Subject: New lidar robot vacuum cleaner for our online shop

Hello,

We sell home appliances online and want a lidar robot vacuum cleaner that can also wet a mop cloth. It is for flats with hard floors, short rugs and pets. Plan for 100,000 a year.

It must drive under furniture with a 105 mm gap and turn round between chair legs 370 mm apart; soft bristles may brush past. It should weigh no more than 3.2 kg. It has to run for 1.5 hours on a charge at 0.25 m/s or more and cross door sills of 15 mm. It must not fall down stairs, and should press on furniture with no more than 5 N before it backs off.

It should hold at least 250 ml of dust and 180 ml of water, up to 0.35 kg together, and still steer properly when full.

It must work with two things that we already stock. Our dock gives 19 V at 0.6 A through two sprung contacts, 80 mm apart, which touch the robot from below. Our mop plate has four pegs, 4 mm thick and 5 mm long. The front two are 188 mm apart and the rear two 80 mm, with 38 mm between the rows.

Most of our returns come from hair, worn parts and rough parcels. Owners must be able to clear the main brush and the front castor without tools, and to change the side brushes and the battery with an ordinary screwdriver. The boxed robot must survive drops of 0.8 m. It must meet IEC 60335-2-2.

Please send us a proposal.

Kind regards,
Product manager, home appliances

---

**What a full robot weighs on its wheels**

I aim for 2.8 kg empty, so 3.15 kg or 31 N when full. With about a fifth of the empty weight on the castor, each drive wheel carries 11 N. A full container sits behind the axle, takes load off the castor and raises this to about 14 N. The hard cases are a 15 mm sill, a stair edge and a dropped parcel.

**Turning between chair legs**

The body is round, 330 mm across, with both drive wheels on its middle line. A rubber strip round the front widens its turning circle to 334 mm. A square-nosed body of the same width would reach further into corners. But its front corners lie √(165² + 165²) = 233 mm from the turning centre, so it needs 466 mm to turn where the brief gives 370.

**The stack under the sofa**

The battery fills z 12 to 49, the main board lies at 54, and the lidar's body runs from 64 up to its cap at 95. Moving the lidar back over the roller gains nothing, because its beam must clear the same deck there. A lidar below the deck would lose its view all round. So only the turret stands above the deck, which lies at 78.5.

**A container behind the axle**

Dust and water share one container that slides out at the rear. A bin lifted out through the top would need a chassis floor under it, and the water would have to cross a further joint on its way to the cloth.

The price is balance. A load of 0.35 kg, 110 mm behind the axle, takes about 3 N off the castor. A steel bar of 25.4 × 15.9 × 92 mm, 285 g, sits 103 mm ahead and puts back about 2.4 N. Moving the axle 20 mm back would also help, but the nose with its strip would then sweep a radius of 187 mm, where the chair legs allow 185.

**Wheels that follow a sill**

Rigid wheels would hang in the air once the nose is on a sill. Each wheel therefore sits on a 53 mm arm that drops 24.5 mm. A long spring pulls with about 0.22 N/mm × 49 mm = 10.8 N on a 30 mm lever, which is 6 N at the wheel. The rest of the load goes through the gear case into a saddle, under a strut that reaches the top shell.

Three spur stages (50/12, 48/12, 44/12) give 61:1. The motor's 5,200 rpm becomes 85 rpm, which on a 70 mm tyre is 0.31 m/s. Rolling on a rug at a tenth of the weight asks 0.05 N m per wheel, and 0.12 is rated. The driver's current limit holds the peak at 0.4 N m to spare the plastic teeth.

On a 15 mm sill the load's lever is √(35² − 20²) = 28.7 mm. That takes 0.32 N m empty and 0.41 full. Notches in the tyre's shoulders help it to bite the edge.

**A floating roller, a fixed container**

A fixed roller would either miss hard floors or take load off the wheels on rugs. The roller deck swings about a pivot 47 mm ahead of the roller and floats 5 mm up and 2 mm down. Its motor and gears ride with it: 7.6:1 gives 1,100 rpm, and 0.07 N m at that speed is 8 W from a 14 W motor.

A silicone bellows joins the deck to the container. A sliding foam joint would wear and leak with each movement. Air goes through the dust room and the filter, forward through a duct to the fan, and out at the left side. The fan stays in the body, away from the water.

**Touching and falling**

The bumper covers the front half. It yields 3.5 mm backward and 2.5 mm sideways, returned by one leaf spring 0.46 mm thick. Two switches look 38° outward, so that side blows reach them too.

Four infrared sensors watch for stairs. The front pair looks 21 mm ahead of the castor's contact when it trails. Stopping from 0.31 m/s in that distance takes 0.31² / (2 × 0.021) = 2.3 m/s², or 7 N at the tyres, before any reaction time. After reversing, the castor points forward and only about 10 mm remains.

**Power and leads**

Four 18650 cells hold 14.4 V × 3.4 Ah = 49 Wh. Eighteen leads plug in round the main board, with slack at the wheel arms and the roller deck. The power switch's socket is of another series than the side brush's beside it, so the two can't be swapped. Fan, lidar, pump, motors, cells and filter are bought.

**Making 100,000 a year**

Nearly all large pieces are injection moulded, with at least 0.6° of draft on most walls. Slides form the side vents. Chassis, top shell, battery cover and the main board's drip shield are flame-retardant PC-ABS, since they enclose battery and boards. Ducts, brackets and container are ABS. Gear cases are glass-filled nylon for stiffness, and the gears acetal and nylon, the intermediate ones on 2 mm steel pins. The 12-tooth motor pinions are brass, turned and hobbed. Wheel shafts are turned, springs coiled or stamped, and foam seals die-cut. The counterweight is sawn from flat bar.

**Assembly and the owner's hands**

The castor goes into the chassis from below; cliff sensors, counterweight and side brush motors go in from above. Then come the roller deck, wheel modules, fan, duct and main board. The container slides in, the top closes, and the bumper goes on with its rim. Battery, roller, guard and side brushes follow from below.

The roller's guard pulls off its snaps; the roller then slides off its drive and drops out. The castor pulls out against an O-ring. A screwdriver frees each side brush and the battery cover.

**Check against the brief**

- Height 105 mm: met, 95.
- Turning within 370 mm: met, 334 over the strip; only the side brushes' soft arms, to about 343, and their bristles reach further.
- Mass 3.2 kg: met by estimate. Body 1.94 + wheel arms 0.29 + roller deck 0.22 + container 0.25 + bumper 0.10 + castor and brushes 0.04 = 2.84 kg, without leads. A tenth of it is dead weight in the bar.
- Speed 0.25 m/s: met, 0.31.
- 1.5 hours: 49 Wh / 25 W = 1.96 h, to be tested. It needs the fan throttled; at full power the fan alone takes 30 W. Cells of 2.6 Ah would give just 1.5 h, without reserve for ageing. Those of 3.4 Ah are dearer but no larger, and must also give 7.8 A, the peak of all motors together.
- Sill of 15 mm: not met yet, and to be tested. Empty, the torque suffices; full, 0.41 N m is asked of 0.40, and grip may give out first. The nose's ramp lifts the castor by only about 5 mm, so a wheel of 13.5 mm radius still meets an edge of about 10 mm. The current limit must rise clear of 0.41 N m and the ramp reach lower ahead of the castor; what the teeth, rugs, stair sensors and the dock's contacts allow has to be worked out.
- Stairs: to be tested, above all just after reversing. At 0.31 m/s the 10 mm that remain would be gone in 0.03 s, so the controller must let the robot only creep at 0.1 m/s until the castor has swung round. The first 5 mm then leave it 0.05 s to react, and 0.1² / (2 × 0.005) = 1 m/s² stops it in the rest. Ahead at 0.31 m/s, the same 0.05 s would leave 5.5 of the 21 mm and ask 8.7 m/s², or 28 N of tyres that carry about as much. The controller must hold the speed to 0.25 m/s, which asks 3.7 m/s², or react sooner.
- Furniture 5 N: not met yet, and to be tested. I estimate 3.5 N at the bumper's stop, but up to there the spring takes only about 9 mJ, and the full robot brings 0.15 J at full speed. So the controller must look for furniture with the obstacle sensors and slow to about 0.07 m/s before the robot touches, which leaves 3.15 × 0.07² / 2 = 8 mJ. The turret misses the limit: an edge 79 to 95 mm high passes over the bumper and meets it unfelt, and the wheels can push with 2 × 0.4 / 0.035 = 23 N. Its cap needs a sprung seat with a switch.
- Dust 250 ml: met as free room, 55 × 148 × 38 mm, about 300 ml after ribs and filter; how far it fills in use is to be tested.
- Water 180 ml: about 220 ml by estimate, to be checked by filling.
- Steering when full: to be tested; about 2.5 N should stay on the castor.
- Dock: the spacing is met, with two pads 80 mm apart in the belly. Whether the contacts reach them, 9.8 mm above the floor and 55 mm behind the nose, has to be tried on the dock.
- Mop plate: the fit is met, with four sockets 6 mm deep at the given spacing. The hold is to be tested. Bare plastic sockets, 4.0 to 4.1 mm wide with their draft, would hardly grip a 4 mm peg. So each socket is 6 mm wide and has a rubber sleeve glued in, whose 3.8 mm bore the peg stretches by 0.2 mm.
- Pick-up of dust and hair: to be tested.
- Worn parts: not shown. The buyer has to name the hours of life; the wear of motors, gears, tyres and bellows must then be worked out and tested for them.
- Tool-free cleaning, and brushes and battery by screwdriver: met.
- Parcel drops: to be tested. If the carton holds the shock to 50 g, the bar pulls with 140 N on two screws that grip 6 mm of plastic.
- IEC 60335-2-2: not met yet, and to be tested. The battery cover and the board's drip shield are of the chassis's flame-retardant grade, which plain ABS and PP are not. But the shield leaves the board's rear strip open below the turret. It must cover that strip too; its room above the sockets has to be worked out.

**Next steps**

The model that follows lacks the changes for the sill, for the turret and for the drip shield's rear strip, and its release waits for them:

1. Work out the shield's room above the sockets and draw it first.
2. Work out the ramp and the current limit for the sill, and the turret's switch, and add them.
3. Weigh and test the robot.

design.py (build123d, millimetres) builds the pieces and their assembly, and ends with product, the parts list, where each made piece names the folder of its shop programs. Its other words: bodies: what moves as one, the first standing still; joins: how the copies of a body hold; joints: a tree, each at 0 in the pose drawn; stops: copies that meet at the end of a range; couples: gears, screws, belts and cables; followers: pushed along until they touch; rolls: how it runs on the floor; springs: their two ends; cables: drawn only; order: each copy with the way it comes from, and how far; show: about six seconds of the product at work; along: threaded on before the wire is fixed; bends: pressed aside as the other moves; limbs: a latch, tab or flap that bends as part of its piece; yearly: how many are made in a year; spec: the ratings, loads, sizes and flows of such a product; drives: what moves each axis; tools: tool points with their payload. Part 1 of 4:

FILE: design.py
"""Round lidar vacuum and mop robot. The nose points to -x, the robot's left side to -y."""
import functools
import math

from build123d import *


DRAFT = 0.6  # least draft of the mouldings
SIDES = (-1, 1)  # left, right

# Body
BODY_R, SHOULDER_R, CROWN_R, PLATE_R = 165, 164.3, 157.5, 147
BELLY, SKIRT, SHOULDER, DECK, TOP = 10, 21.5, 74.5, 76.5, 78.5
FLAT_R, CONE_SLOPE = 136, 0.38  # the belly is flat to this radius, then rises
RAMP_X, RAMP_SLOPE = -133.5, 0.6
FLOOR_WALL, WALL, BUMPER_WALL = 2.4, 2.5, 2.2
FLOOR, CEILING = BELLY + FLOOR_WALL, DECK - WALL
SIDE_DRAFT = math.degrees(math.atan((BODY_R - SHOULDER_R) / (SHOULDER - SKIRT)))
REAR_X, CORNER_R = 1.5, 10  # where the rear wall turns in behind the bumper
NOSE_R, LIP_X, LIP_R, LIP_TOP = 149.5, 1.5, 159.3, SKIRT + FLOOR_WALL
SKIRT_R, SKIRT_LOW, SKIRT_RIB_STEP, SKIRT_RIBS = 155, 61, 2, 40
SEAM_X = 69
SHELL_POSTS = [(12, 147), (91, 118.5), (-76, 83), (-134, 52.5)]
SHELL_POST_TOP = 56
SHELL_RIBS, SHELL_CROSS_RIBS, RIB_T = (45, 68, 92), (-113, 8, 48, 92, 116), 1.4
NOSE_WALL, NOSE_WALL_TOP = (5, 24), 58  # from and to, in degrees from the nose
FLOOR_RIB_TOP = 26
FLOOR_RIBS = [(-88, 0, -88, 75), (-133, 65, -88, 65), (-102, 12, -88, 12), (-134, 52.5, -127, 65), (1.5, 0, 1.5, 26), (40, 118.5, 91, 118.5), (66, 138.5, 91, 118.5),
              (91, 118.5, 91, 108.5), (23, 138.5, 49, 138.5), (57, 100, 57, 138.5)]  # on each side, from x and y to x and y
LEFT_RIBS = [(-76, -84, -2, -84), (-2, -83, -2, -92), (-2, -91, 73, -91), (1.5, -34, 1.5, -72), (-32, 3, 1.5, 3), (-16, 24, 1.5, 24)]
WEIGHT, WEIGHT_T, WEIGHT_SCREW, WEIGHT_HOLES = (-116, -90.6, -46, 46), 15.875, (-103.3, 27), (3, 7)  # flat bar 1 x 5/8 inch, which keeps the caster down when the tank is full

# Vents: each row gives its slots from x to x; the second to the fourth go through, and of the longest first ones the part behind VENT_OPEN_X
VENT_Z, VENT_PITCH, VENT_H, VENT_BLIND = 49.4, 4.125, 2, 1.2
VENT_ROWS = [
    [(19.6, 22.9), (54.4, 68.2), (70.6, 77.5), (79.9, 84.7), (87.2, 90.3), (92.2, 94)],
    [(19.6, 22.9), (49.4, 63.5), (65.9, 73), (75.4, 80.2), (82.6, 85.8), (87.7, 89.5)],
    [(19.6, 49), (51.4, 65.5), (67.9, 74.7), (77.1, 81.9), (84.3, 87.5), (89.4, 91.2)],
    [(19.6, 51.1), (53.4, 67.2), (69.6, 76.8), (79.2, 84), (86.3, 89.3), (91.2, 93)],
    [(19.6, 46), (48.4, 62.5), (64.8, 72), (74.3, 79.2), (81.6, 84.7), (86.8, 88.6)],
]
VENT_OPEN_X = 40
PORT_X, PORT_L, PORT_H, NAIL_NOTCH = 36.6, 22, 10.5, 0.6

# Bumper
BUMPER_TRAVEL, BUMPER_END, BUMPER_LOW = 3.5, -2.3, 21.2
BUMPER_SWAY, SWAY_PEG, SWAY_PEG_D = 2.5, (-9, 154.5), 3  # it also yields so far to each side, and two pegs centre it again
WINDOW_LOW, WINDOW_HIGH, WINDOW_ARC, WINDOW_BEVEL = 39.5, 66.9, 78.5, 0.27
WINDOW_TAB, WINDOW_TAB_H = (-48, -37), 1.3
WINDOW_KEY = 8
STRIP_LOW, STRIP_HIGH, STRIP_T, STRIP_END = 25, 32.3, 2.2, -19.9
RIM_LOW, RIM_SCREW_R, RIM_SCREW_ANGLES = 18.8, 159.2, (28, 54, 82)
RIM_OVALS, RIM_OVAL_R, RIM_OVAL_W = [(0, 6), (41, 49), (69, 78.5)], 158.5, 4.6  # from and to, in degrees from the nose
RIM_INNER, BUMPER_RESTS = (-2, 152.5), [(33, 152.5), (78.5, 155)]  # x and radius; degrees from the nose and radius
LUG_LOW, LUG_HIGH, SPACER_D = LIP_TOP + 0.3, 32, 6.4
MARK_X = -56.3
LEAF_X, LEAF_T, LEAF_R, LEAF_LOW, LEAF_H = -151.6, 0.46, 2.8, 25.5, 7
LEAF_HALF, LEAF_TIP, LEAF_TIP_ANGLE, LEAF_TAB, LEAF_TAB_W, LEAF_SCREW_X = 53.5, 5, 30, 6.6, 10, -146.6
LEAF_ROOT, LEAF_SWEEP, LEAF_FREE = 7, 2, 3  # its arms sit swept forward by so many degrees, and are bent so many further
BUMP_R, BUMP_ANGLE, BUMP_Z = 156.25, 38, 28.5  # the two switches look outward
SWITCH_L, SWITCH_W, SWITCH_H, SWITCH_HOLE, PLUNGER_OUT = 9, 11, 6, (5, 3.3), 6

# Turret and start key
LIDAR_X, TURRET_R, TURRET_TOP, TURRET_LID, HEAD_R, POST_W = -64, 36, 95, 4, 30.5, 5
LIDAR_LOW, LIDAR_HIGH, LIDAR_TAIL, LIDAR_EAR_Z, TURRET_FOOT_R = 64, 72, 48, 68.5, 41
LIDAR_EARS, LIDAR_EAR_T = [(-36, 17), (44, 21)], 2.5
KEY_X, KEY_D = 28, 22
KEY_SPAN, KEY_BOARD_Z, KEY_EYE, KEY_ROOT, KEY_TILT, TACT_H = 21, 66.4, 1.4, 12.5, 1.5, 2.5

# Gearing: module and teeth of pinion and wheel
STAGES = [(0.5, 12, 50), (0.6, 12, 48), (0.7, 12, 44)]
IDLER_TEETH, ROLLER_TEETH, SHIFT, BACKLASH = 40, 22, 0.3, 0.06
GEAR_A, GEAR_B, ARM = (sum(m * (a + b) / 2 for m, a, b in STAGES[:k]) for k in (1, 2, 3))
IDLER_AT = GEAR_A + STAGES[1][0] * (STAGES[1][1] + IDLER_TEETH) / 2
DECK_ARM = IDLER_AT + STAGES[1][0] * (IDLER_TEETH + ROLLER_TEETH) / 2
PINION_W, CASE_FLOOR = 4, 2
MOTOR_370 = dict(d=24.4, length=30.8, shaft=2, boss=6.4, screws=17, thread=3, pinion=2.03)  # the faces of the standard 370 and 385 frames, and the bores of their pinions
MOTOR_385 = dict(d=27.7, length=38, shaft=2.3, boss=10, screws=16, thread=2.5, pinion=2.36)

# Wheel modules
WHEEL_R, HUB_R, TYRE_W, TREADS = 35, 28.7, 16, 22
PIVOT_Z, CASE_Y, WHEEL_DROP = 38, 124.5, 28
PIVOT_X = -math.sqrt(ARM**2 - (PIVOT_Z - WHEEL_R) ** 2)
ARM_TILT = math.degrees(math.asin((PIVOT_Z - WHEEL_R) / ARM))
CASE_R, CASE_END_R, CASE_SPLIT, CASE_ROOM, CASE_W, SLEEVE_L = 14.6, 18.8, 11.5, 13.7, 15.7, 27
CASE_SCREWS = [(-10.6, 0), (ARM + 15.2, 15.2), (ARM + 15.2, -15.2)]
WHEEL_IN, WHEEL_BOSS, WHEEL_BEARING = -17.5, -12, -11  # along the axle from the case's face
SHAFT_D, SHAFT_FLAT, COLLAR_D, JOURNAL_D, BUSH_D = 6, 2.2, 7.6, 4, 7
SHAFT_START, SHAFT_WHEEL_FLAT, SHAFT_COLLAR, SHAFT_GEAR_FLAT, SHAFT_STEP, SHAFT_END = -15.8, -10.8, (-6, -4), 6.5, 12.3, 15.5
SHAFT_TAP, BUSH_Z, BUSH_L = 6, SHAFT_STEP + 0.2, 2.2
TOWER_W, TOWER_T, EYE_H, FINGER_H, FINGER_AHEAD, FINGER_D = 7, 3, 30, 26, 3.4, 4
WHEEL_SPRING = dict(wire=0.7, outer=7.2, active_coils=35, free_length=37, fitted_length=86)
SPRING_Y, SPRING_X = CASE_Y + CASE_W - 1, PIVOT_X + TOWER_W / 2
CRADLE_IN, CRADLE_OUT, CRADLE_T, WELL_FRONT = 102, 141.2, 3, -48
BRACKET_LOW, BRACKET_TOP, FOOT_T = 54, 56.8, 2.4
BRACKET_SCREWS = [(-34, 96), (-40, 147.6), (48, 112), (-75.5, 125.5)]
HOOD_R, HOOD_Y, HOOD_WALL, CASE_WELL_END = WHEEL_R + 1.7, CASE_Y - 0.3, 1.6, 21.8
DROP_SWITCH = (-39.2, 128.8, 59)  # inboard of the spring

# Caster
CASTER_X, CASTER_R, CASTER_W, TRAIL = -122, 13.5, 18, 6
CUP_R, CUP_ROOF, CUP_TOP, STEM_BOSS = 22, 33.2, 35.4, 41
FORK_LOW, FORK_HIGH, STEM_D, STEM_HEAD, STEM_TOP, STEM_GROOVE = 28.8, 31, 4, (7, 1.4), 44.5, (3.2, 1.8)  # for an O-ring 3 x 0.8

# Side brushes
BRUSH_X, BRUSH_Y, BRUSH_Z, BRUSH_LEAN, LEAN_WAY, BRUSH_PHASE = -89, 100, 15, 5, 145, 77
DISH_R, DISH_Z, DISH_SLOPE = 22, 20, 0.5
ARM_START, ARM_BEND, ARM_ANGLE, ARM_W, ARM_T, BRISTLE_L = 13, 34.6, 44.5, 4.6, 3, 49
BRUSH_EAR, BRUSH_EAR_Z = (0.9, 19.5), 29
BUNDLE_W, BUNDLE_T, BUNDLE_GRIP, BUNDLE_OUT = 3, 1.4, 12, 0.8  # the arm grips so many degrees of its bend

# Roller deck
ROLLER_X, ROLLER_Z, ROLLER_R = 32.5, 21, 21
DECK_X = ROLLER_X - math.sqrt(DECK_ARM**2 - (PIVOT_Z - ROLLER_Z) ** 2)
DECK_TILT, DECK_FLOAT, DECK_DROOP = math.degrees(math.asin((PIVOT_Z - ROLLER_Z) / DECK_ARM)), 6, 2.5
DECK_LUG, DECK_REST_X = ROLLER_Z - 2, 2
DECK_ARM_EDGE = (DECK_X - 5, PIVOT_Z - 5), (8, ROLLER_Z)  # lower edge of the idle arm
TROUGH_R, TROUGH_WALL, TROUGH_Y, TROUGH_LOW = 22, 2, 82, 11.5
THROAT_Y, THROAT_LOW, THROAT_HIGH, THROAT_END, SPIGOT_L = 43, 22.3, 35, 60, 3
DECK_SCREWS = [(24, 47.5), (44, 45.5)]  # x and z
DECK_COVER_SCREWS, DECK_SPLIT, DECK_COVER_T = [(-10.6, 0), (24, -17.2), (44.5, -14.4)], 9.7, 2
CORE_R, CORE_HALF, CORE_BORE, BLADE_SEAT, BLADE_T, BLADE_SKEW = 10.5, 73, 13.4, 7.9, 1.5, 6.4
BLADE_TABS, TAB_W, TAB_BARB, TAB_HEAD, TUFT_DEPTH = [(-24, 2.9), (0, 1.7), (24, 2.9)], 5, 0.8, 2.4, 2.6  # each tab's place and neck
ROLLER_Y, ROLLER_SLIDE, CAP_L = TROUGH_Y - 6 - CORE_HALF, 5.4, 9.5  # the roller slides off its drive toward the left
BLADE_L, BLADE_H, TUFT_D, TUFT_PITCH, TUFT_TWIST, TUFTS = 70, 12.7, 2.5, 9, 22, 16
GUARD_LOW, SKID_LOW, SKID_FRONT, SKID_HEEL, GUARD_REAR, GUARD_FRONT, SNAP_Y = 9.5, 1.8, 43.5, 56, 67.5, 4.5, 60
SCRAPER = [(0, 0), (0.4, -0.8), (1.6, -0.8), (9, -0.4), (9, 0)]  # its edge meets the floor when the bristles are pressed in by 0.8
SCRAPER_X, SCRAPER_L = 42.3, 156

# Fan and duct
FAN_X, FAN_Y, FAN_R, FAN_LOW, FAN_TOP, FAN_EARS, FAN_EAR_R = -46, -51, 31, 26, 50.1, (180, 60, -20), 35
FAN_EYE, FAN_SNOUT, FAN_OUTLET = 31, (5.5, 26, -40.7), (7.5, 33, -38, -22.5)  # from the fan's axis
FAN_GASKET = [(-19, 19, 18), (-19, -19, 18), (4.5, -19, 1), (4.5, -41, 2), (36, -41, 2), (36, -19.5, 2), (19, -19.5, 1), (19, 19, 18)]  # x, y and radius of each corner
DUCT_LOW, DUCT_RIM, DUCT_WALL, DUCT_R, DUCT_EAR = 51.5, 67, 1.6, 19.5, (10, 23.5)
OUTLET_LOW, OUTLET_HIGH, GASKET_WEB, GASKET_T, DUCT_GASKET_T = 53.1, 66.5, 5, 2, 3
VENT_BOX = (48, 87, -170, -126)  # the exhaust's last room, which the vented wall closes
EXHAUST = [(-41.5, FAN_Y - DUCT_R + DUCT_WALL), (-41.5, -98), (42, -98), (42, -120), (VENT_BOX[0], VENT_BOX[3]), (VENT_BOX[0], VENT_BOX[2]), (VENT_BOX[1], VENT_BOX[2]), (VENT_BOX[1], VENT_BOX[3]),
           (69.6, -112), (69.6, FAN_Y - DUCT_R + DUCT_WALL)]
SILENCER, SILENCER_T = [(50.5, -128.5), (50.5, -152), (68, -145), (84.5, -136), (84.5, -128.5)], 4

# Bellows from the deck's throat to the container
INLET_RISE, SEAL_WALL, SEAL_END, SEAL_FLARE = 2.7, 1.3, 75.3, 4.7
FOLD_X, FOLD_H, FOLD_CREST, FOLD_SIDE, FOLD_SKIN = 65, 6.9, 2, 10, (0.4, 0.55)  # the fold is so much deeper at its sides; its skin along and across the throat
NECK_X, CLAMP_TOP, CLAMP_GRIP = (70.8, 72.3), OUTLET_LOW - GASKET_WEB - 0.2, 5.4

# Container
BIN_X, BIN_Y, BIN_LOW_Y, WING_X, BIN_SPLIT, BIN_TOP, EAR_X = 74.5, 107, 104.5, 105.3, 52.8, 70.2, 117
TUB_WALL, DUST_X, DUST_Y, LID_WALL, COVER_T = 2.8, 132.5, 74, 2, 2
FILTER_X, FILTER_Y, FILTER_TOP = (83, 127), 65, 61
INLET_Y, INLET_LOW, INLET_HIGH = THROAT_Y, THROAT_LOW + INLET_RISE, THROAT_HIGH + INLET_RISE
PUMP_X, PUMP_Y, PUMP_PORTS, PUMP_EARS, PUMP_EAR_Z, FILL_D = 104, 86, 7, 18.5, 58.5, 14
DRIP_HALF, DRIP_W, DRIP_T, DRIP_HOLES, MOP_PEGS, PEG_BORE, PEG_DEPTH = 90, 7, 1.2, (22, 66), [(84, 94), (122, 40)], 6, 6
CONTACT_Y, CONTACT_LUG, LID_SEAT, FLAP_HINGE = 88, 9.4, BIN_SPLIT + 1.4, 14.5
HINGE_X, HINGE_Z, HINGE_Y, HINGE_W, HINGE_R, HINGE_NOTCH, HINGE_HOLES = 77.5, 56.8, 102.2, 4, 2.9, 62, (1.97, 2.2)
FILTER_FINS = (-20, 20, 60)
CATCH_X, CATCH_T, CATCH_Y, CATCH_Z, CATCH_TOP, CATCH_BARB, CATCH_TILT = 143.4, 1.4, (8, 11), 67, 69.8, 0.8, 4.4
LATCH_X, LATCH_Y, LATCH_TRAVEL, LATCH_GAP, LATCH_WELL = 148.5, 14, 3, (0.2, 1), 155  # the noses clear the shell by so much at their roots and their tips
LATCH_POST, LATCH_POST_D, LATCH_POST_TOP = (154, 18.6), 6, 65.2
LATCH_SPRING = dict(wire=0.45, outer=5.5, active_coils=7, free_length=15.5, fitted_length=10.8)
LATCH_LOW = BIN_SPLIT + LATCH_TRAVEL
WELL_LOW = LATCH_LOW - LATCH_SPRING["fitted_length"]
TAIL_X, TAIL_Z, TAIL_R = 136, 11.5, 5
BIN_TAPER = (BIN_SPLIT - SKIRT) * math.tan(math.radians(SIDE_DRAFT))
DUCT_END = BIN_X + BIN_TAPER - 0.7 * DUCT_GASKET_T  # the container squeezes the foam by three tenths

# Electrics
BATTERY_X, BATTERY_Y, BATTERY_SIZE, BAY_ROOF, BATTERY_PAD = -52.5, 24, (37, 70, 37), 50, (18, 56, 1.5)
PLUG_X, PLUG_SIZE, PLUG_ROOF, PLUG_SCREW, PLUG_DEPTH = -24, (8, 14), 36, 12.5, 6
HATCH, HATCH_CORNER, HATCH_SCREWS, HATCH_T = (-85, -14, BATTERY_Y - 37.5, BATTERY_Y + 37.5), (16, 5.5), [(-79, 26), (-24, 50)], 2
BOARD_Z, BOARD_T, SHIELD_Z, SHIELD_T, SHIELD_END = 54.4, 1.6, 62.2, 1.2, -60
BOARD_OUTLINE = [(-126, -36), (-102, -66), (-70, -66), (-70, -24), (-44, -24), (-44, 66), (-102, 66), (-126, 36)]
BOARD_SCREWS = [(-76.5, 10), (-76.5, 51), (-90.5, -50), (-110, -12)]
PAD_X, PAD_Y, PAD_SIZE, PAD_T, PAD_R, PAD_LOW, PAD_SEAT, PAD_SCREW, PAD_EAR = -110, 40, 16, 0.46, 0.6, 9.8, 21, 13, 16.2
CLIFFS = [(-137.5, 31, 77), (-55, 116, -90)]  # x, y and the way to the screw
CLIFF_SEAT, CLIFF_SCREW, CLIFF_BOARD, CLIFF_T = 18.7, 10, (-7, 13.5, -5, 5), 1.2
CLIFF_EYE, CLIFF_BAFFLE, CUP_HALF, PRISM_ANGLE = 3.5, 1.6, 3.95, 22  # emitter and receiver lie so far from the middle
EYES = [(-138.5, 0, 41, 180), (-123, -71, 38, -150), (-123, 71, 38, 150)]  # obstacle sensors: x, y, z, heading
SPEAKER, SPEAKER_D = (-14, -45), 20
POWER_BOARD, POWER_SCREWS, POWER_Z = (24.6, 46.5, -153.5, -128), [(30.5, -133), (41, -141)], 45.5
KEY_BOARD = (-10, 10, -KEY_SPAN - 4.5, KEY_SPAN + 4.5)
SOCKETS = {  # JST side entry on the main board: the middle of the mouth, its heading, the pins, and the series (GH bears 1 A a pin, PH 2 A, XH 3 A, VH 10 A)
    "battery": (-44, 55, 0, 3, "VH"), "key": (-44, 42.5, 0, 4, "PH"), "roller": (-44, 32, 0, 2, "XH"), "lidar": (-44, 18, 0, 5, "PH"), "speaker": (-44, 7, 0, 2, "PH"), "fan": (-44, -13, 0, 6, "XH"),
    "pump": (-64, 66, 90, 2, "PH"), "right wheel": (-76.5, 66, 90, 7, "PH"), "right brush": (-95, 66, 90, 2, "PH"),
    "left wheel": (-78.7, -66, -90, 7, "PH"), "power": (-90.9, -66, -90, 2, "GH"), "left brush": (-98.1, -66, -90, 2, "PH"),  # the switch's plug and the brush's don't fit each other's socket
    "right side": (-110.7, 55.1, 141.3, 6, "PH"), "right front": (-120.3, 43.1, 141.3, 6, "PH"), "left side": (-110.7, -55.1, -141.3, 6, "PH"), "left front": (-120.3, -43.1, -141.3, 6, "PH"),
    "nose": (-126, 0, 180, 4, "PH"), "pads": (-126, 14, 180, 2, "PH"),
}
SOCKET_Z, CRIMP_DEPTH = {"GH": 2.1, "PH": 2.4, "XH": 3.2, "VH": 5}, {"GH": 2, "PH": 1, "XH": 2, "VH": 7}  # where the wires end in a socket
POWER_WIRES, KEY_WIRES, CLIFF_WIRES = (38.5, -130.5), 15, 4.5
PILOT = {2.6: 2.0, 2.2: 1.7}  # thread-forming screws


# Sketches
def polygon(*points, r=0):
    with BuildSketch() as s:
        Polygon(*points, align=None)
        if r:
            fillet(s.vertices(), r)
    return s.sketch


def rounded(*corners):
    """A polygon whose corners are given as x, y and radius."""
    with BuildSketch() as s:
        Polygon(*[corner[:2] for corner in corners], align=None)
        for x, y, r in corners:
            fillet(s.vertices().sort_by_distance((x, y, 0))[0], r)
    return s.sketch


def rect(x0, x1, y0, y1, r=0):
    return polygon((x0, y0), (x1, y0), (x1, y1), (x0, y1), r=r)


def disc(x, y, d):
    with BuildSketch() as s:
        with Locations((x, y)):
            Circle(d / 2)
    return s.sketch


def slot(x0, x1, y, h):
    with BuildSketch() as s:
        with Locations(((x0 + x1) / 2, y)):
            SlotOverall(x1 - x0, min(h, x1 - x0 - 0.2)) if x1 - x0 > h else SlotOverall(h, x1 - x0, rotation=90)
    return s.sketch


def hexagon(across):
    with BuildSketch() as s:
        RegularPolygon(across / 2, 6, major_radius=False)
    return s.sketch


def hull(*circles):
    """The outline of a band laid round circles (x, y, r), which are given anticlockwise."""
    on = lambda c, a: (c[0] + c[2] * math.cos(a), c[1] + c[2] * math.sin(a))
    pairs = list(zip(circles, circles[1:] + circles[:1]))
    ways = [math.atan2(b[1] - a[1], b[0] - a[0]) - math.acos((a[2] - b[2]) / math.dist(a[:2], b[:2])) for a, b in pairs]
    with BuildSketch() as s:
        with BuildLine():
            for (a, b), way, turn in zip(pairs, ways, ways[1:] + ways[:1]):
                Line(on(a, way), on(b, way))
                ThreePointArc(on(b, way), on(b, way + (turn - way) % math.tau / 2), on(b, turn))
        make_face()
    return s.sketch


def strip(x0, y0, x1, y1, w):
    with BuildSketch() as s:
        with Locations(((x0 + x1) / 2, (y0 + y1) / 2)):
            Rectangle(math.hypot(x1 - x0, y1 - y0), w, rotation=math.degrees(math.atan2(y1 - y0, x1 - x0)))
    return s.sketch


def arc_slot(r, start, end, w):
    """A curved slot between two angles from the nose."""
    with BuildSketch() as s:
        with BuildLine(mode=Mode.PRIVATE) as middle:
            CenterArc((0, 0), r, 180 - end, end - start)
        SlotArc(middle.edge(), w)
    return s.sketch


def both(*sketches):
    """Each sketch on the right and on the left side."""
    return [copy for s in sketches for copy in (s, s.mirror(Plane.XZ))]


def paired(points):
    return [(x, side * y) for x, y in points for side in SIDES]


def symmetric(*points):
    """An outline that is the same on both sides, from the points of its right half."""
    return polygon(*[(x, -y) for x, y in points], *points[::-1])


def plan(place):
    return tuple(place.position)[:2]


def discs(points, d):
    return [disc(x, y, d) for x, y in points]


def polar(r, angle, x=0, y=0):
    return x + r * math.cos(math.radians(angle)), y + r * math.sin(math.radians(angle))


def teeth(module, count, shift, turn=0):
    """An involute gear with a tooth on +x, turned on by so many pitches."""
    pressure = math.radians(20)
    pitch, involute = module * count / 2, lambda a: math.tan(a) - a
    base, tip, root = pitch * math.cos(pressure), pitch + module * (1 + shift), pitch - module * (1.25 - shift)
    half = lambda r: math.degrees((module * (math.pi / 2 + 2 * shift * math.tan(pressure)) - BACKLASH) / (2 * pitch) + involute(pressure) - involute(math.acos(base / max(r, base))))
    start = max(base, root)
    flank, edges = (start, 0.6 * start + 0.4 * tip, tip), []
    for k in range(count):
        mid = (k + turn) * 360 / count
        up, down = ([polar(r, mid + way * half(r)) for r in flank[::-way]] for way in (-1, 1))
        foot, heel, onward = polar(root, mid - half(root)), polar(root, mid + half(root)), polar(root, mid + 360 / count - half(root))
        edges += [Edge.make_three_point_arc(*up), Edge.make_line(up[2], down[0]), Edge.make_three_point_arc(*down), Edge.make_line(heel, onward)]
        if start > root:
            edges += [Edge.make_line(foot, up[0]), Edge.make_line(down[2], heel)]
    return Face(Wire(edges))


# Features. ALONG_X takes sketches in y and z, ALONG_Y in x and z; its depths count toward -y.
ALONG_X, ALONG_Y = Plane.YZ, Plane.XZ


def prisms(sketches, start, end, draft=DRAFT, plane=Plane.XY):
    """The sketches extruded from start to end; they narrow that way by the draft."""
    base, way, solids = plane.offset(start), plane.z_dir * (end - start), []
    for sketch in sketches if isinstance(sketches, list) else [sketches]:
        for face in sketch.faces():
            solid = Solid.extrude(base * face, way)
            walls = [f for f in solid.faces() if abs(f.normal_at().dot(plane.z_dir)) < 0.01]
            solids.append(solid.draft(walls, Plane(base.origin, z_dir=way), draft) if draft else solid)
    return solids


def pad(*how, **more):
    add(prisms(*how, **more))


def pocket(*how, **more):
    add(prisms(*how, **more), mode=Mode.SUBTRACT)


def trim(*how, **more):
    add(prisms(*how, **more), mode=Mode.INTERSECT)


def turned(*profile, x=0, y=0):
    """A solid of revolution about an upright axis, from points (radius, z)."""
    return Pos(x, y) * Solid.revolve(Plane.XZ * polygon(*profile).face(), 360, Axis.Z)


def bores(points, d, mouth, end, lead=0.3):
    """Cored holes from mouth to end, with a lead-in."""
    way = math.copysign(1, end - mouth)
    return [turned((0, mouth), (d / 2 + lead, mouth), (d / 2, mouth + way * lead), (d / 2, end), (0, end), x=x, y=y) for x, y in points]


def pilots(points, size, mouth, end):
    """Drafted holes for thread-forming screws."""
    way, r = math.copysign(1, end - mouth), PILOT[size] / 2 + 0.05
    return [turned((0, mouth), (r + 0.3, mouth), (r, mouth + way * 0.3), (r - abs(end - mouth) * math.tan(math.radians(DRAFT)), end), (0, end), x=x, y=y) for x, y in points]


def holes(*how, **more):
    add(bores(*how, **more), mode=Mode.SUBTRACT)


def wall_r(z, inset=0):
    """Radius of the body's drafted side at a height."""
    return BODY_R - inset - (z - SKIRT) * math.tan(math.radians(SIDE_DRAFT))


def drum(inset, low=0, high=90):
    return turned((0, low), (wall_r(low, inset), low), (wall_r(high, inset), high), (0, high))


# Body
def above_belly(lift, nose=True):
    """The room above the underside, raised by lift."""
    with BuildPart() as p:
        add(turned((0, BELLY + lift), (FLAT_R, BELLY + lift), (172, BELLY + lift + (172 - FLAT_R) * CONE_SLOPE), (172, 85), (0, 85)))
        if nose:
            pocket(polygon((RAMP_X + 5, BELLY + lift - 5 * RAMP_SLOPE), (-175, BELLY + lift + (175 + RAMP_X) * RAMP_SLOPE), (-175, 0)), -90, 90, 0, ALONG_Y)
            add([turned((0, 0), (DISH_R + (DISH_Z + lift) / DISH_SLOPE, 0), (DISH_R, DISH_Z + lift), (0, DISH_Z + lift), x=BRUSH_X, y=side * BRUSH_Y) for side in SIDES], mode=Mode.SUBTRACT)
    return p.part


def rear_outline(inset):
    with BuildSketch() as s:
        Circle(BODY_R - inset)
        add(rect(REAR_X + inset, 170, -170, 170), mode=Mode.INTERSECT)
        fillet([v for v in s.vertices() if abs(v.Y) > 100], CORNER_R - inset)
    return s.sketch


def chassis_outline(inset):
    with BuildSketch() as s:
        add(rear_outline(1 + inset))
        Circle(NOSE_R - inset)
    return s.sketch


def rim_screws():
    return paired([polar(RIM_SCREW_R, 180 - a) for a in RIM_SCREW_ANGLES])


def brush_seat(side):
    return Pos(BRUSH_X, side * BRUSH_Y, BRUSH_Z) * Rot(0, 0, side * LEAN_WAY)


def brush_screws():
    return [plan(brush_seat(side) * Pos(BRUSH_EAR[0], way * BRUSH_EAR[1])) for side in SIDES for way in SIDES]


def fan_screws():
    return [polar(FAN_EAR_R, a, FAN_X, FAN_Y) for a in FAN_EARS]


def cliff_seats():
    return [Pos(x, side * y) * Rot(0, 0, side * way) for x, y, way in CLIFFS for side in SIDES]


def bump_seat(side):
    return Rot(0, 0, -side * BUMP_ANGLE) * Pos(-BUMP_R, 0, BUMP_Z)


def drop_seat(side):
    return Pos(DROP_SWITCH[0], side * DROP_SWITCH[1], DROP_SWITCH[2])


def switch_holes(seat, side):
    """The screw's and the peg's place under a switch."""
    return [plan(seat(side) * Pos(SWITCH_HOLE[0], side * way * SWITCH_HOLE[1])) for way in SIDES]


def pad_screws():
    return paired([(PAD_X + way * PAD_SCREW, PAD_Y) for way in SIDES])


def plug_screws():
    return [(PLUG_X, BATTERY_Y + way * PLUG_SCREW) for way in SIDES]


def contact_screw():
    return BIN_X + 0.4 - CONTACT_LUG, CONTACT_Y


def hatch(more):
    """The battery's door; one corner stands back from the side brush's dish."""
    (x0, x1, y0, y1), (along, aside) = HATCH, HATCH_CORNER
    with BuildSketch() as s:
        add(polygon((x0, y0), (x1, y0), (x1, y1), (x0 + along, y1), (x0, y1 - aside), r=4))
        if more:
            offset(amount=more)
    return s.sketch


def lip_notches():
    """The rooms in which the bumper's spacers float, and the V that centres each of its pegs."""
    reach = [(-0.4, 0), (BUMPER_SWAY - 0.4, -BUMPER_SWAY), (BUMPER_SWAY, -BUMPER_SWAY), (BUMPER_TRAVEL, BUMPER_TRAVEL - 2 * BUMPER_SWAY), (BUMPER_TRAVEL, 9), (-0.4, 9)]
    rooms = [hull(*[(x + along, y + aside, SPACER_D / 2) for along, aside in reach]) for x, y in rim_screws() if y > 0]
    (x, y), flank = SWAY_PEG, BUMPER_SWAY + SWAY_PEG_D / 2 + 0.2
    tip = x - SWAY_PEG_D / math.sqrt(2)
    return both(*rooms, polygon((tip, y), (tip + flank, y - flank), (2, y - flank), (2, y + 8), (tip + 8, y + 8), r=0.6))


def make_chassis():
    """The tub that carries all modules."""
    rise = lambda sketches, top: prisms(sketches, top, BELLY - 1, -DRAFT)
    bx, by = BATTERY_SIZE[0] / 2 + 0.6, BATTERY_SIZE[1] / 2 + 0.6
    bay = lambda more: rect(BATTERY_X - bx - more, BATTERY_X + bx + more, BATTERY_Y - by - more, BATTERY_Y + by + more, 1 + more)
    plug_room = lambda more: rect(BATTERY_X, PLUG_X + 7 + more, BATTERY_Y - PLUG_SIZE[1] / 2 - 2 - more, BATTERY_Y + PLUG_SIZE[1] / 2 + 2 + more, 1 + more)
    well_rim = [(WHEEL_R + 3.5, CRADLE_IN), (WHEEL_R + 3.5, CASE_Y + 0.5), (CASE_WELL_END, CASE_Y + 0.5), (CASE_WELL_END, CRADLE_OUT)]
    well_wall = polygon((-70, CRADLE_IN), *well_rim, (-61, CRADLE_OUT), (-61, CRADLE_OUT + CRADLE_T), (CASE_WELL_END + 2, CRADLE_OUT + CRADLE_T), (CASE_WELL_END + 2, CASE_Y + 2.5),
                        (WHEEL_R + 5.5, CASE_Y + 2.5), (WHEEL_R + 5.5, CRADLE_IN - 1), (BIN_X - 1.5, CRADLE_IN - 1), (BIN_X - 1.5, CRADLE_IN - CRADLE_T), (-70, CRADLE_IN - CRADLE_T))
    (ax, ay), (ox, oy), (rx, ry), _ = BRACKET_SCREWS
    cliffs, bump, (cx, cy) = cliff_seats(), [switch_holes(bump_seat, side) for side in SIDES], contact_screw()
    cliff_screws, droop = [plan(seat * Pos(CLIFF_SCREW, 0)) for seat in cliffs], math.radians(DECK_DROOP)
    rest_top = PIVOT_Z - (PIVOT_Z - DECK_LUG) / math.cos(droop) - (DECK_REST_X - DECK_X) * math.tan(droop)
    with BuildPart() as p:
        pad(disc(0, 0, 340), BELLY - 1, SKIRT, 0)
        add(prisms(chassis_outline(WALL), SKIRT, BELLY, DRAFT)[0] & above_belly(FLOOR_WALL), mode=Mode.SUBTRACT)
        # wheel wells with their cradles, and a baffle under each motor
        add(rise(both(well_wall, rect(ax - 3, ax + 3, ay, CRADLE_IN - 1), rect(ox - 3, ox + 3, CRADLE_OUT + 1, oy), rect(WHEEL_R + 5, rx, ry - 1, ry + 1)) + discs(paired(BRACKET_SCREWS), 6), PIVOT_Z)
            + rise(both(rect(WELL_FRONT - 1.6, WELL_FRONT + 1, CRADLE_IN - 1, CASE_Y - 0.6)), PIVOT_Z - CASE_R))
        # wall, flared guides and rails of the container's bay, with the seats of the bellows and the pump's contacts
        add(rise([symmetric((BIN_X - 2.8, BIN_Y + 2.6), (EAR_X - 11, BIN_Y + 2.6), (EAR_X - 3, BIN_Y + 5.3)), rect(NECK_X[0], BIN_X - 1.5, -THROAT_Y - 9, THROAT_Y + 9)], BIN_SPLIT)
            + rise(disc(cx, cy, 6) + rect(cx, BIN_X - 1.5, cy - 1, cy + 1), BIN_SPLIT))
        pad([rect(BIN_X - 2.7, BIN_X - 1, cy + way * 5.1, cy + way * 6.9) for way in SIDES], BIN_SPLIT, BIN_SPLIT + 3, 0)
        # battery bay with the room of its plug, caster cup, seat of the leaf spring, rests of the roller deck
        add(rise(hatch(WALL), BELLY + HATCH_T + WALL) + rise(bay(WALL), BAY_ROOF + 2) + rise(discs(HATCH_SCREWS, 12.6), 16.1) + rise(discs(HATCH_SCREWS, 5.6), 21)
            + rise([plug_room(2), *discs(plug_screws(), 5.6)], PLUG_ROOF + 2))
        add(rise([disc(CASTER_X, 0, 2 * (CUP_R + WALL)), disc(LEAF_SCREW_X, 0, 6), rect(LEAF_X + 0.15, LEAF_X + 2.3, -6, 6), *discs(paired([WEIGHT_SCREW]), 6)], CUP_TOP) + rise(disc(CASTER_X, 0, 9), STEM_BOSS))
        add(rise(both(rect(DECK_REST_X - 8, DECK_REST_X, 29.2, 30.8)), rest_top))
        add(rise(both(*[strip(*rib, RIB_T) for rib in FLOOR_RIBS]) + [strip(*rib, RIB_T) for rib in LEFT_RIBS], FLOOR_RIB_TOP))
        # posts and bosses
        add(rise(discs(paired(SHELL_POSTS), 9.6), SHELL_POST_TOP + 1.5) + rise(discs(BOARD_SCREWS, 6.2) + [rect(-62, -60.4, 19, 40)], BOARD_Z)
            + [s for x, y, z, _ in EYES for s in rise(disc(x, y, 6), z)] + rise(discs(brush_screws(), 6), BRUSH_EAR_Z) + rise(discs(fan_screws(), 6), FAN_LOW - 2)
            + rise(discs(pad_screws(), 6), PAD_SEAT) + rise(discs(POWER_SCREWS, 5.6), POWER_Z) + rise([hull((*a, 2.4), (*b, 2.4)) for a, b in bump], BUMP_Z))
        pad(discs([b for a, b in bump], 2), BUMP_Z, BUMP_Z + 2, 0)
        add(rise([seat * rect(-7.6, 7.8, -5.6, 5.6, 2) for seat in cliffs] + both(strip(*plan(cliffs[1] * Pos(-6, -3)), *plan(cliffs[1] * Pos(-9.5, -5)), 5)), CLIFF_SEAT)
            + rise(discs(cliff_screws, 5), CLIFF_SEAT + 1) + rise(disc(*SPEAKER, SPEAKER_D + 3.4), FLOOR + 3))
        pad([seat * rect(-CLIFF_BAFFLE / 2, CLIFF_BAFFLE / 2, -CUP_HALF, CUP_HALF) for seat in cliffs], CLIFF_SEAT, CLIFF_SEAT + 1, 0)
        # outer form
        add((prisms(chassis_outline(0), SKIRT, BELLY - 1, DRAFT)[0] + prisms(disc(0, 0, 340), SKIRT, 80, 0)[0]) & above_belly(0), mode=Mode.INTERSECT)
        # lip that carries the bumper, and the wall behind its nose
        pad((disc(LIP_X, 0, 2 * LIP_R) & rect(-170, 0.8, -170, 170)) - disc(0, 0, 2 * (NOSE_R - WALL)) - lip_notches() - both(rect(-61, 1, CASE_Y, CRADLE_OUT)), SKIRT, LIP_TOP, 0)
        pad(both((disc(0, 0, 2 * NOSE_R) - disc(0, 0, 2 * (NOSE_R - WALL + 0.1))) & polygon((0, 0), *[polar(170, 180 - a) for a in NOSE_WALL[::-1]])), LIP_TOP, NOSE_WALL_TOP)
        # openings
        pocket(both(polygon((WELL_FRONT, CRADLE_IN), *well_rim, (WELL_FRONT, CRADLE_OUT))), PIVOT_Z, BELLY - 1)
        pocket(both(rect(WELL_FRONT - 8, WELL_FRONT + 4, CRADLE_OUT - 5.7, CRADLE_OUT + 5)), BELLY - 1, SKIRT)
        add(prisms(symmetric((BIN_X - 0.9, BIN_Y + 0.9), (EAR_X - 10.7, BIN_Y + 0.9), (EAR_X + 1, BIN_Y + 4.85)), BIN_SPLIT, SKIRT)
            + prisms(symmetric((BIN_X - 0.9, BIN_LOW_Y + 0.9), (EAR_X - 4.5, BIN_LOW_Y + 0.9), (EAR_X + 1, BIN_LOW_Y + 3.3)), BIN_SPLIT, BELLY - 1) + prisms(rect(EAR_X, 175, -130, 130), BIN_SPLIT, BELLY - 1)
            + prisms(polygon((EAR_X - 6, SKIRT), (EAR_X - 2.5, SKIRT - 1.4), (EAR_X + 1, SKIRT - 1.4), (EAR_X + 1, SKIRT)), -BIN_Y - 1.4, BIN_Y + 1.4, 0, ALONG_Y), mode=Mode.SUBTRACT)
        pocket(rect(GUARD_FRONT - 1.5, NECK_X[0] - 0.6, -TROUGH_Y - 2.5, TROUGH_Y + 1.5, 2) + rect(3, 46, 70, TROUGH_Y + 15, 2) + rect(ROLLER_X - 7, ROLLER_X + 7, -TROUGH_Y - ROLLER_SLIDE - 0.8, -70, 2), BELLY - 1, FLOOR + 0.5, 0)
        add(prisms(rect(NECK_X[1], BIN_X + 1, -THROAT_Y - SEAL_FLARE - 2.5, THROAT_Y + SEAL_FLARE + 2.5), BIN_SPLIT, INLET_LOW - SEAL_FLARE - 2)
            + prisms(rect(NECK_X[0] - 2, BIN_X + 1, -THROAT_Y - SEAL_WALL - 0.7, THROAT_Y + SEAL_WALL + 0.7), BIN_SPLIT, INLET_LOW - SEAL_WALL - 0.3)
            + prisms(rect(NECK_X[0] - 2, BIN_X + 1, FAN_Y - DUCT_R - GASKET_WEB + 1, -THROAT_Y), BIN_SPLIT, OUTLET_LOW - GASKET_WEB), mode=Mode.SUBTRACT)
        for side in SIDES:
            add(prisms([disc(PIVOT_X, PIVOT_Z, 2 * CASE_R - 0.1), disc(DECK_X, PIVOT_Z, 4.3)], side * (CRADLE_IN - 4), side * (CRADLE_IN + 1), 0, ALONG_Y)
                + prisms(disc(PIVOT_X, PIVOT_Z, 4.3), side * (CRADLE_OUT - 1), side * (CRADLE_OUT + 4), 0, ALONG_Y), mode=Mode.SUBTRACT)
        pocket(polygon((LEAF_X - 1, CUP_TOP - 2.8), (LEAF_X + 2.8, CUP_TOP + 1), (LEAF_X - 1, CUP_TOP + 1)), -7, 7, 0, ALONG_Y)
        # rooms that are open below
        add(prisms(bay(0), BAY_ROOF, BELLY - 1, -DRAFT) + prisms(plug_room(0), PLUG_ROOF, BELLY - 1, -DRAFT) + prisms(hatch(0), BELLY - 1, BELLY + HATCH_T, 0) + prisms(discs(HATCH_SCREWS, 8.8), BELLY, 13.9, 0)
            + prisms(disc(CASTER_X, 0, 2 * CUP_R), CUP_ROOF, BELLY - 1, -DRAFT) + prisms(discs(paired(SHELL_POSTS), 6), SHELL_POST_TOP - FLOOR_WALL, BELLY - 1, -DRAFT)
            + prisms(discs(BOARD_SCREWS, 3.4), BOARD_Z - 8, BELLY - 1, -DRAFT), mode=Mode.SUBTRACT)
        add(prisms([seat * Rot(0, 0, turn) * rect(CLIFF_BAFFLE / 2, 6.1, -CUP_HALF - 0.15, CUP_HALF + 0.15) for seat in cliffs for turn in (0, 180)], CLIFF_SEAT, BELLY - 1)
            + prisms(discs(paired(SHELL_POSTS), 6.3), SHELL_POST_TOP, SHELL_POST_TOP + 2, 0)
            + prisms(both(rect(PAD_X - PAD_SIZE / 2 - 0.3, PAD_X + PAD_SIZE / 2 + 0.3, PAD_Y - PAD_SIZE / 2 - 0.3, PAD_Y + PAD_SIZE / 2 + 0.3)), BELLY - 1, FLOOR + 0.5, 0)
            + prisms(discs(paired([(BRUSH_X, BRUSH_Y)]), 12), DISH_Z - 1, DISH_Z + 3, 0) + prisms(plug_outline(0.15), PLUG_ROOF - 1, PLUG_ROOF + 3, 0)
            + prisms(disc(*SPEAKER, SPEAKER_D + 0.3), FLOOR, FLOOR + 4, 0) + prisms([Pos(*SPEAKER) * slot(abs(k) * 1.5 - 8, 8 - abs(k) * 1.5, 3.2 * k, 2) for k in range(-2, 3)], BELLY - 1, FLOOR + 1, 0), mode=Mode.SUBTRACT)
        # screw holes and the caster's bearing
        tapped = [(paired(BRACKET_SCREWS[::2]), PIVOT_Z, 21), (paired(BRACKET_SCREWS[1::2]), PIVOT_Z, 23), (BOARD_SCREWS, BOARD_Z, BOARD_Z - 9), (brush_screws(), BRUSH_EAR_Z, 21.6),
                  (fan_screws(), FAN_LOW - 2, FLOOR), (pad_screws(), PAD_SEAT, FLOOR), (POWER_SCREWS, POWER_Z, POWER_Z - 17), ([(LEAF_SCREW_X, 0), *paired([WEIGHT_SCREW])], CUP_TOP, 22), (HATCH_SCREWS, 13.9, 22),
                  ([(cx, cy)], BIN_SPLIT, BIN_SPLIT - 17), (plug_screws(), PLUG_ROOF + 2, PLUG_ROOF - 15), *(([(x, y)], z, z - 17 if y else CUP_ROOF - 1) for x, y, z, _ in EYES)]
        add([b for points, mouth, end in tapped for b in pilots(points, 2.6, mouth, end)] + pilots(cliff_screws, 2.2, CLIFF_SEAT + 1, 13.9)
            + pilots([a for a, b in bump], 2.2, BUMP_Z, SKIRT + 1.2) + bores(paired(SHELL_POSTS), 2.9, SHELL_POST_TOP, 50)
            + bores([(CASTER_X, 0)], STEM_D + 0.2, CUP_ROOF, STEM_BOSS - 2, 0.5) + bores([(CASTER_X, 0)], STEM_D + 0.2, STEM_BOSS, STEM_BOSS - 2, 0.2), mode=Mode.SUBTRACT)
        add([s - above_belly(0.4, False) for s in prisms(both(rect(SEAM_X - 0.4, SEAM_X + 0.4, 112, 152)), BELLY - 1, SKIRT - 0.6, 0)], mode=Mode.SUBTRACT)
    return p.part


def make_counterweight():
    """A length of flat bar on the caster's cup; a post of the main board passes through it."""
    with BuildPart() as p:
        pad(rect(*WEIGHT), 0, WEIGHT_T, 0)
        pocket(discs(paired([WEIGHT_SCREW]), WEIGHT_HOLES[0]) + [disc(*BOARD_SCREWS[3], WEIGHT_HOLES[1])], 0, WEIGHT_T, 0)
    return p.part


def shell_room():
    """The room under the top shell."""
    with BuildPart() as p:
        pad(rear_outline(WALL), SKIRT, TOP, SIDE_DRAFT)
        add(turned((0, 0), (170, 0), (170, 68.7), (CROWN_R - 0.6, TOP - WALL), (PLATE_R + 2.4, TOP - WALL), (PLATE_R + 2.4, CEILING), (0, CEILING)), mode=Mode.INTERSECT)
        add(turned((0, SKIRT), (SKIRT_R - 1.4, SKIRT), (SKIRT_R - 2, 73), (PLATE_R + 2.4, CEILING), (0, CEILING)))
    return p.part


def vent_slots():
    """The blind and the open slots of one side."""
    rows = [(row, VENT_Z + way * k * VENT_PITCH) for k, row in enumerate(VENT_ROWS) for way in (SIDES if k else (1,))]
    blind = [slot(x0, x1, z, VENT_H) for row, z in rows for x0, x1 in (row[0], *row[4:])]
    through = [slot(x0, x1, z, VENT_H) for row, z in rows for x0, x1 in row[1:4]]
    return blind, through + [slot(VENT_OPEN_X, row[0][1], z, VENT_H) for row, z in rows if row[0][1] > PORT_X + PORT_L / 2]


def port_outline(inset=0):
    return slot(PORT_X - PORT_L / 2 + inset, PORT_X + PORT_L / 2 - inset, VENT_Z, PORT_H - 2 * inset)


def lidar_screws():
    return paired([(LIDAR_X + x, y) for x, y in LIDAR_EARS])


def turret_screws():
    return [polar(TURRET_FOOT_R, 120 * k, LIDAR_X) for k in range(3)]


def key_screws():
    return paired([(KEY_X, KEY_SPAN)])

def make_top_shell():
    """Deck, ribbed front skirt and the vented rear side walls."""
    (blind, through), root = vent_slots(), DECK - 0.3
    rib, skin = prisms(rect(SKIRT_R - 0.8, SKIRT_R + 0.8, -1, 1), SKIRT_LOW, 72)[0], drum(VENT_BLIND, 25, 72)
    guide = polygon((BIN_X - 4, BIN_Y + 0.6), (EAR_X - 11, BIN_Y + 0.6), (EAR_X - 3.5, BIN_Y + 3.1), (EAR_X - 3.5, BIN_Y + 5.1), (EAR_X - 11.3, BIN_Y + 2.6), (BIN_X - 4, BIN_Y + 2.6))
    stop = HINGE_X - HINGE_R + (CEILING - BIN_SPLIT) * math.tan(math.radians(DRAFT))  # meets the lugs of the container's hinge
    grooves = [s - skin for s in prisms(blind, 125, 170, 0, ALONG_Y)] + prisms(through, 132, 170, 0, ALONG_Y)
    with BuildPart() as p:
        pad(rear_outline(0), SKIRT, TOP, SIDE_DRAFT)
        add(turned((0, 0), (171.1, 0), (171.1, 70.5), (CROWN_R, TOP), (PLATE_R + 0.3, TOP), (PLATE_R + 0.3, DECK), (0, DECK)), mode=Mode.INTERSECT)
        add(turned((0, 27.5), (SKIRT_R + 0.5, 27.5), (SKIRT_R, CEILING), (PLATE_R + 3, DECK), (0, DECK)) & prisms(rect(-170, REAR_X + 6, -170, 170), 20, 80, 0)[0])
        add([shell_room(), *prisms(rect(-175, -16, -170, 170), 20, SKIRT_LOW, 1), *prisms(rect(WING_X - 1.1, 175, -170, 170), SKIRT - 1, BIN_TOP + 0.5)], mode=Mode.SUBTRACT)
        # ribs, the container's guides and stops, and screw bosses
        pad(both(*[strip(SHELL_CROSS_RIBS[0], y, SHELL_CROSS_RIBS[-1], y, RIB_T) for y in SHELL_RIBS]) + [strip(x, -SHELL_RIBS[-1] - 3, x, SHELL_RIBS[-1] + 3, RIB_T) for x in SHELL_CROSS_RIBS], root, BIN_TOP + 0.4, 1)
        pad(both(*[strip(BIN_X, y, BIN_X + 12, y, RIB_T + 0.6) for y in SHELL_RIBS[::2]]), root, BIN_TOP + 0.2, 1)
        pocket(rect(DUCT_END - 3.2, DUCT_END + DUCT_GASKET_T + 0.6, FAN_Y - DUCT_R - GASKET_WEB, FAN_Y + DUCT_R + GASKET_WEB), BIN_TOP, OUTLET_HIGH + GASKET_WEB + 0.2, 0)
        add(prisms(rect(BIN_X - 3.6, BIN_X - 2, -BIN_Y - 1.5, BIN_Y + 1.5), CEILING, OUTLET_HIGH + GASKET_WEB, 1) + prisms(both(guide), root, BIN_SPLIT + 0.3)
            + prisms(both(rect(stop - 4.4, stop, HINGE_Y - 1, HINGE_Y + 1), rect(stop - 4.4, stop - 2.6, HINGE_Y, BIN_Y + 1.5)), CEILING, BIN_SPLIT + 1)
            + prisms(discs(paired(SHELL_POSTS), 6), SHELL_POST_TOP, root, -DRAFT) + prisms(discs(lidar_screws(), 5.6), LIDAR_EAR_Z, CEILING, -DRAFT)
            + prisms(discs(key_screws(), 5), KEY_BOARD_Z + BOARD_T + KEY_EYE, CEILING, -DRAFT))
        add(pilots(paired(SHELL_POSTS), 2.6, SHELL_POST_TOP, CEILING) + pilots(lidar_screws(), 2.6, LIDAR_EAR_Z, CEILING + 0.8)
            + pilots(key_screws(), 2.2, KEY_BOARD_Z + BOARD_T + KEY_EYE, CEILING + 1), mode=Mode.SUBTRACT)
        pocket(disc(LIDAR_X, 0, 2 * TURRET_R + 1.2) + discs(turret_screws(), 12) + disc(KEY_X, 0, KEY_D + 0.4), CEILING - 1, DECK + 1, 0)
        # vents on both sides, the port on the left, the ribs that show behind the window
        add(grooves + [s.mirror(Plane.XZ) for s in grooves] + prisms(port_outline(), 132, 170, 0, ALONG_Y), mode=Mode.SUBTRACT)
        add([Rot(0, 0, 180 + SKIRT_RIB_STEP * k) * rib for k in range(-SKIRT_RIBS, SKIRT_RIBS + 1)])
    return p.part


def make_top_plate():
    with BuildPart() as p:
        pad(disc(0, 0, 2 * PLATE_R), DECK, TOP, 0)
        chamfer(p.edges().sort_by(Axis.Z)[-1], 0.4)
        pocket([disc(LIDAR_X, 0, 2 * TURRET_R + 1), disc(KEY_X, 0, KEY_D)], DECK, TOP, 0)
    return p.part


def make_turret_cap():
    """A lid on three posts, whose feet are screwed to the lidar."""
    under = TURRET_TOP - TURRET_LID
    with BuildPart() as p:
        add(turned((TURRET_R + 0.1, LIDAR_HIGH), (TURRET_R - 0.1, TURRET_TOP - 1.4), (TURRET_R - 2, TURRET_TOP), (0, TURRET_TOP), (0, TURRET_TOP - 2), (TURRET_R - 3.1, TURRET_TOP - 2), (TURRET_R - 2.85, LIDAR_HIGH)))
        half, round_r = POST_W / 2, 3
        post = [(-half + 0.1, LIDAR_HIGH), (half - 0.1, LIDAR_HIGH), (half + 0.1, under), (-half - 0.1, under)]
        flare = rect(-half - round_r, half + round_r, under - round_r, under) - discs([(way * (half + 0.07 + round_r), under - round_r) for way in SIDES], 2 * round_r)
        posts = [Rot(0, 0, 120 * k) * s for k in range(3) for s in prisms(polygon(*post) + flare, 28, 40, 0, ALONG_X)]
        add(prisms(disc(0, 0, 90), under, 100, 0)[0] + posts, mode=Mode.INTERSECT)
        pad([Rot(0, 0, 120 * k) * (rect(TURRET_R - 1, TURRET_FOOT_R, -2.4, 2.4) + disc(TURRET_FOOT_R, 0, 7)) for k in range(3)], LIDAR_HIGH, LIDAR_HIGH + 1.8, 0)
        pocket([disc(*polar(TURRET_FOOT_R, 120 * k), 2.8) for k in range(3)], LIDAR_HIGH, LIDAR_HIGH + 2, 0)
    return p.part


def make_start_key():
    """A cap on a spring tongue, whose frame is screwed down with the key board."""
    seat, r = KEY_BOARD_Z + BOARD_T, KEY_D / 2 - 0.4
    with BuildPart() as p:
        add(turned((0, seat + TACT_H + 0.15), (1.3, seat + TACT_H + 0.15), (1.4, TOP - 1.8), (r - 1.6, TOP - 1.8), (r - 1.5, seat + 2.2), (r, seat + 2.2), (r - 0.1, TOP - 0.6), (r - 0.5, TOP - 0.2), (0, TOP - 0.2), x=KEY_X))
        pad(rect(KEY_X - r - 0.9, KEY_X - r + 0.45, -2.5, 2.5), seat, seat + 3.8, 0)
        pad(rect(KEY_ROOT, KEY_X - r, -2.5, 2.5), seat, seat + KEY_EYE, 0)
        pad(discs(key_screws(), 7.4) + both(rect(KEY_ROOT, KEY_X, KEY_SPAN - 2, KEY_SPAN + 2)) + [rect(KEY_ROOT - 3.2, KEY_ROOT, -KEY_SPAN - 2, KEY_SPAN + 2)], seat, seat + KEY_EYE, 0)
        pocket(discs(key_screws(), 2.5), seat, seat + KEY_EYE, 0)
    return p.part


def make_port_cover():
    """A hollow plug, whose thin rim grips the wall; a nail gets behind its rear end."""
    with BuildPart() as p:
        add(prisms(port_outline(-0.1), 150, 170, 0, ALONG_Y)[0] & drum(1.1))
        add(prisms(port_outline(0.35) & Pos(-NAIL_NOTCH, 0) * port_outline(0.3), 150, 170, 0, ALONG_Y)[0] & drum(0))
        add([drum(2.7), prisms(port_outline(0.9) & Pos(-NAIL_NOTCH, 0) * port_outline(0.85), 150, 170, 0, ALONG_Y)[0] & drum(1.4)], mode=Mode.SUBTRACT)
    return p.part


def make_battery_cover():
    with BuildPart() as p:
        pad(hatch(-0.3), BELLY, BELLY + HATCH_T, 0)
        pad(discs(HATCH_SCREWS, 8.4), BELLY + HATCH_T, 13.9, 0)
        pocket(discs(HATCH_SCREWS, 5.6), BELLY, 12.3, 0)
        pocket(discs(HATCH_SCREWS, 2.9), BELLY, 14, 0)
    return p.part


def make_battery_pad():
    """Foam under the bay's roof, which presses the pack on its cover."""
    length, width, thickness = BATTERY_PAD
    with BuildPart() as p:
        pad(rect(-length / 2, length / 2, -width / 2, width / 2, 2), 0, thickness, 0)
    return p.part


def board_outline():
    return polygon(*BOARD_OUTLINE, r=2)


def make_main_board():
    with BuildPart() as p:
        pad(board_outline(), 0, BOARD_T, 0)
        pocket(discs(BOARD_SCREWS, 3.2), 0, BOARD_T, 0)
    return p.part


def make_board_shield():
    """A drip shield that stands on the main board's screws."""
    seat = BOARD_Z + BOARD_T
    with BuildPart() as p:
        pad(board_outline() & rect(-170, SHIELD_END, -70, 70), SHIELD_Z, SHIELD_Z + SHIELD_T, 0)
        pad(discs(BOARD_SCREWS, 8), seat, SHIELD_Z, -2)
        pocket(discs(BOARD_SCREWS, 5.7), seat + SHIELD_T, SHIELD_Z + SHIELD_T, -2)
        pocket(discs(BOARD_SCREWS, 2.9), seat, SHIELD_Z, 0)
    return p.part


def make_key_board():
    with BuildPart() as p:
        pad(rect(*KEY_BOARD, 2), 0, BOARD_T, 0)
        pocket(both(disc(0, KEY_SPAN, 2.7)), 0, BOARD_T, 0)
    return p.part


def make_power_board():
    with BuildPart() as p:
        pad(rect(*POWER_BOARD, 1), 0, BOARD_T, 0)
        pocket(discs(POWER_SCREWS, 3.2), 0, BOARD_T, 0)
    return p.part


def make_cliff_board():
    with BuildPart() as p:
        pad(rect(*CLIFF_BOARD, 1), 0, CLIFF_T, 0)
        pocket(disc(CLIFF_SCREW, 0, 2.7), 0, CLIFF_T, 0)
    return p.part


def make_cliff_lens():
    """A cup each for emitter and receiver, with the chassis's baffle between them. Their floors are prisms that turn the beams 12 degrees toward the baffle, so that they cross on the floor."""
    near, far, low = CLIFF_BAFFLE / 2 + 0.15, 5.95, -3.6
    ramp = lambda x: low + 1 + (far - 1 - x) * math.tan(math.radians(PRISM_ANGLE))
    with BuildPart() as p:
        pad(rect(0, 7.1, -5.2, 5.2) - rect(-near, near, -CUP_HALF - 0.15, CUP_HALF + 0.15), 0, 1, 0)
        pad(rect(near, far, -CUP_HALF, CUP_HALF), 0, low, 1)
        add(prisms(rect(near + 1, far - 1, 1 - CUP_HALF, CUP_HALF - 1), 1, low, 1)[0] & prisms(polygon((0, ramp(0)), (far, ramp(far)), (far, 2), (0, 2)), -5, 5, 0, ALONG_Y)[0], mode=Mode.SUBTRACT)
        mirror(about=Plane.YZ)
    return p.part


def bent_strip(t, start, heading, *steps):
    """The edge view of bent sheet, drawn from its right-hand face: steps are lengths and (angle, inner radius)."""
    edges, ends, at = [], [], Vector(*start)
    left = lambda a: Vector(*polar(1, a + 90))
    ends.append(Edge.make_line(at, at + left(heading) * t))
    for step in steps:
        if isinstance(step, tuple):
            angle, r = step
            centre = at + left(heading) * (r + t if angle > 0 else -r)
            for radius in (r + t, r):
                edges.append(Edge.make_three_point_arc(*[centre - left(heading + angle * f) * math.copysign(radius, angle) for f in (0, 0.5, 1)]))
            heading += angle
            at = centre - left(heading) * (r + t if angle > 0 else -r)
        else:
            to = at + Vector(*polar(step, heading))
            edges += [Edge.make_line(at + left(heading) * off, to + left(heading) * off) for off in (0, t)]
            at = to
    return Face(Wire(edges + ends + [Edge.make_line(at, at + left(heading) * t)]))


def make_charging_pad():
    """A hat of plated brass whose crown shows in the belly."""
    crown, leg, brim = PAD_SIZE / 2 - PAD_R - PAD_T, PAD_SEAT - PAD_LOW - 2 * PAD_R - PAD_T, PAD_EAR - PAD_SIZE / 2 - PAD_R
    with BuildPart() as p:
        pad(bent_strip(PAD_T, (-PAD_EAR, PAD_SEAT - PAD_LOW), 0, brim, (-90, PAD_R), leg, (90, PAD_R), 2 * crown, (90, PAD_R), leg, (-90, PAD_R), brim), -PAD_SIZE / 2, PAD_SIZE / 2, 0, ALONG_Y)
        pocket(discs([(way * PAD_SCREW, 0) for way in SIDES], 2.9), 0, 20, 0)
    return p.part
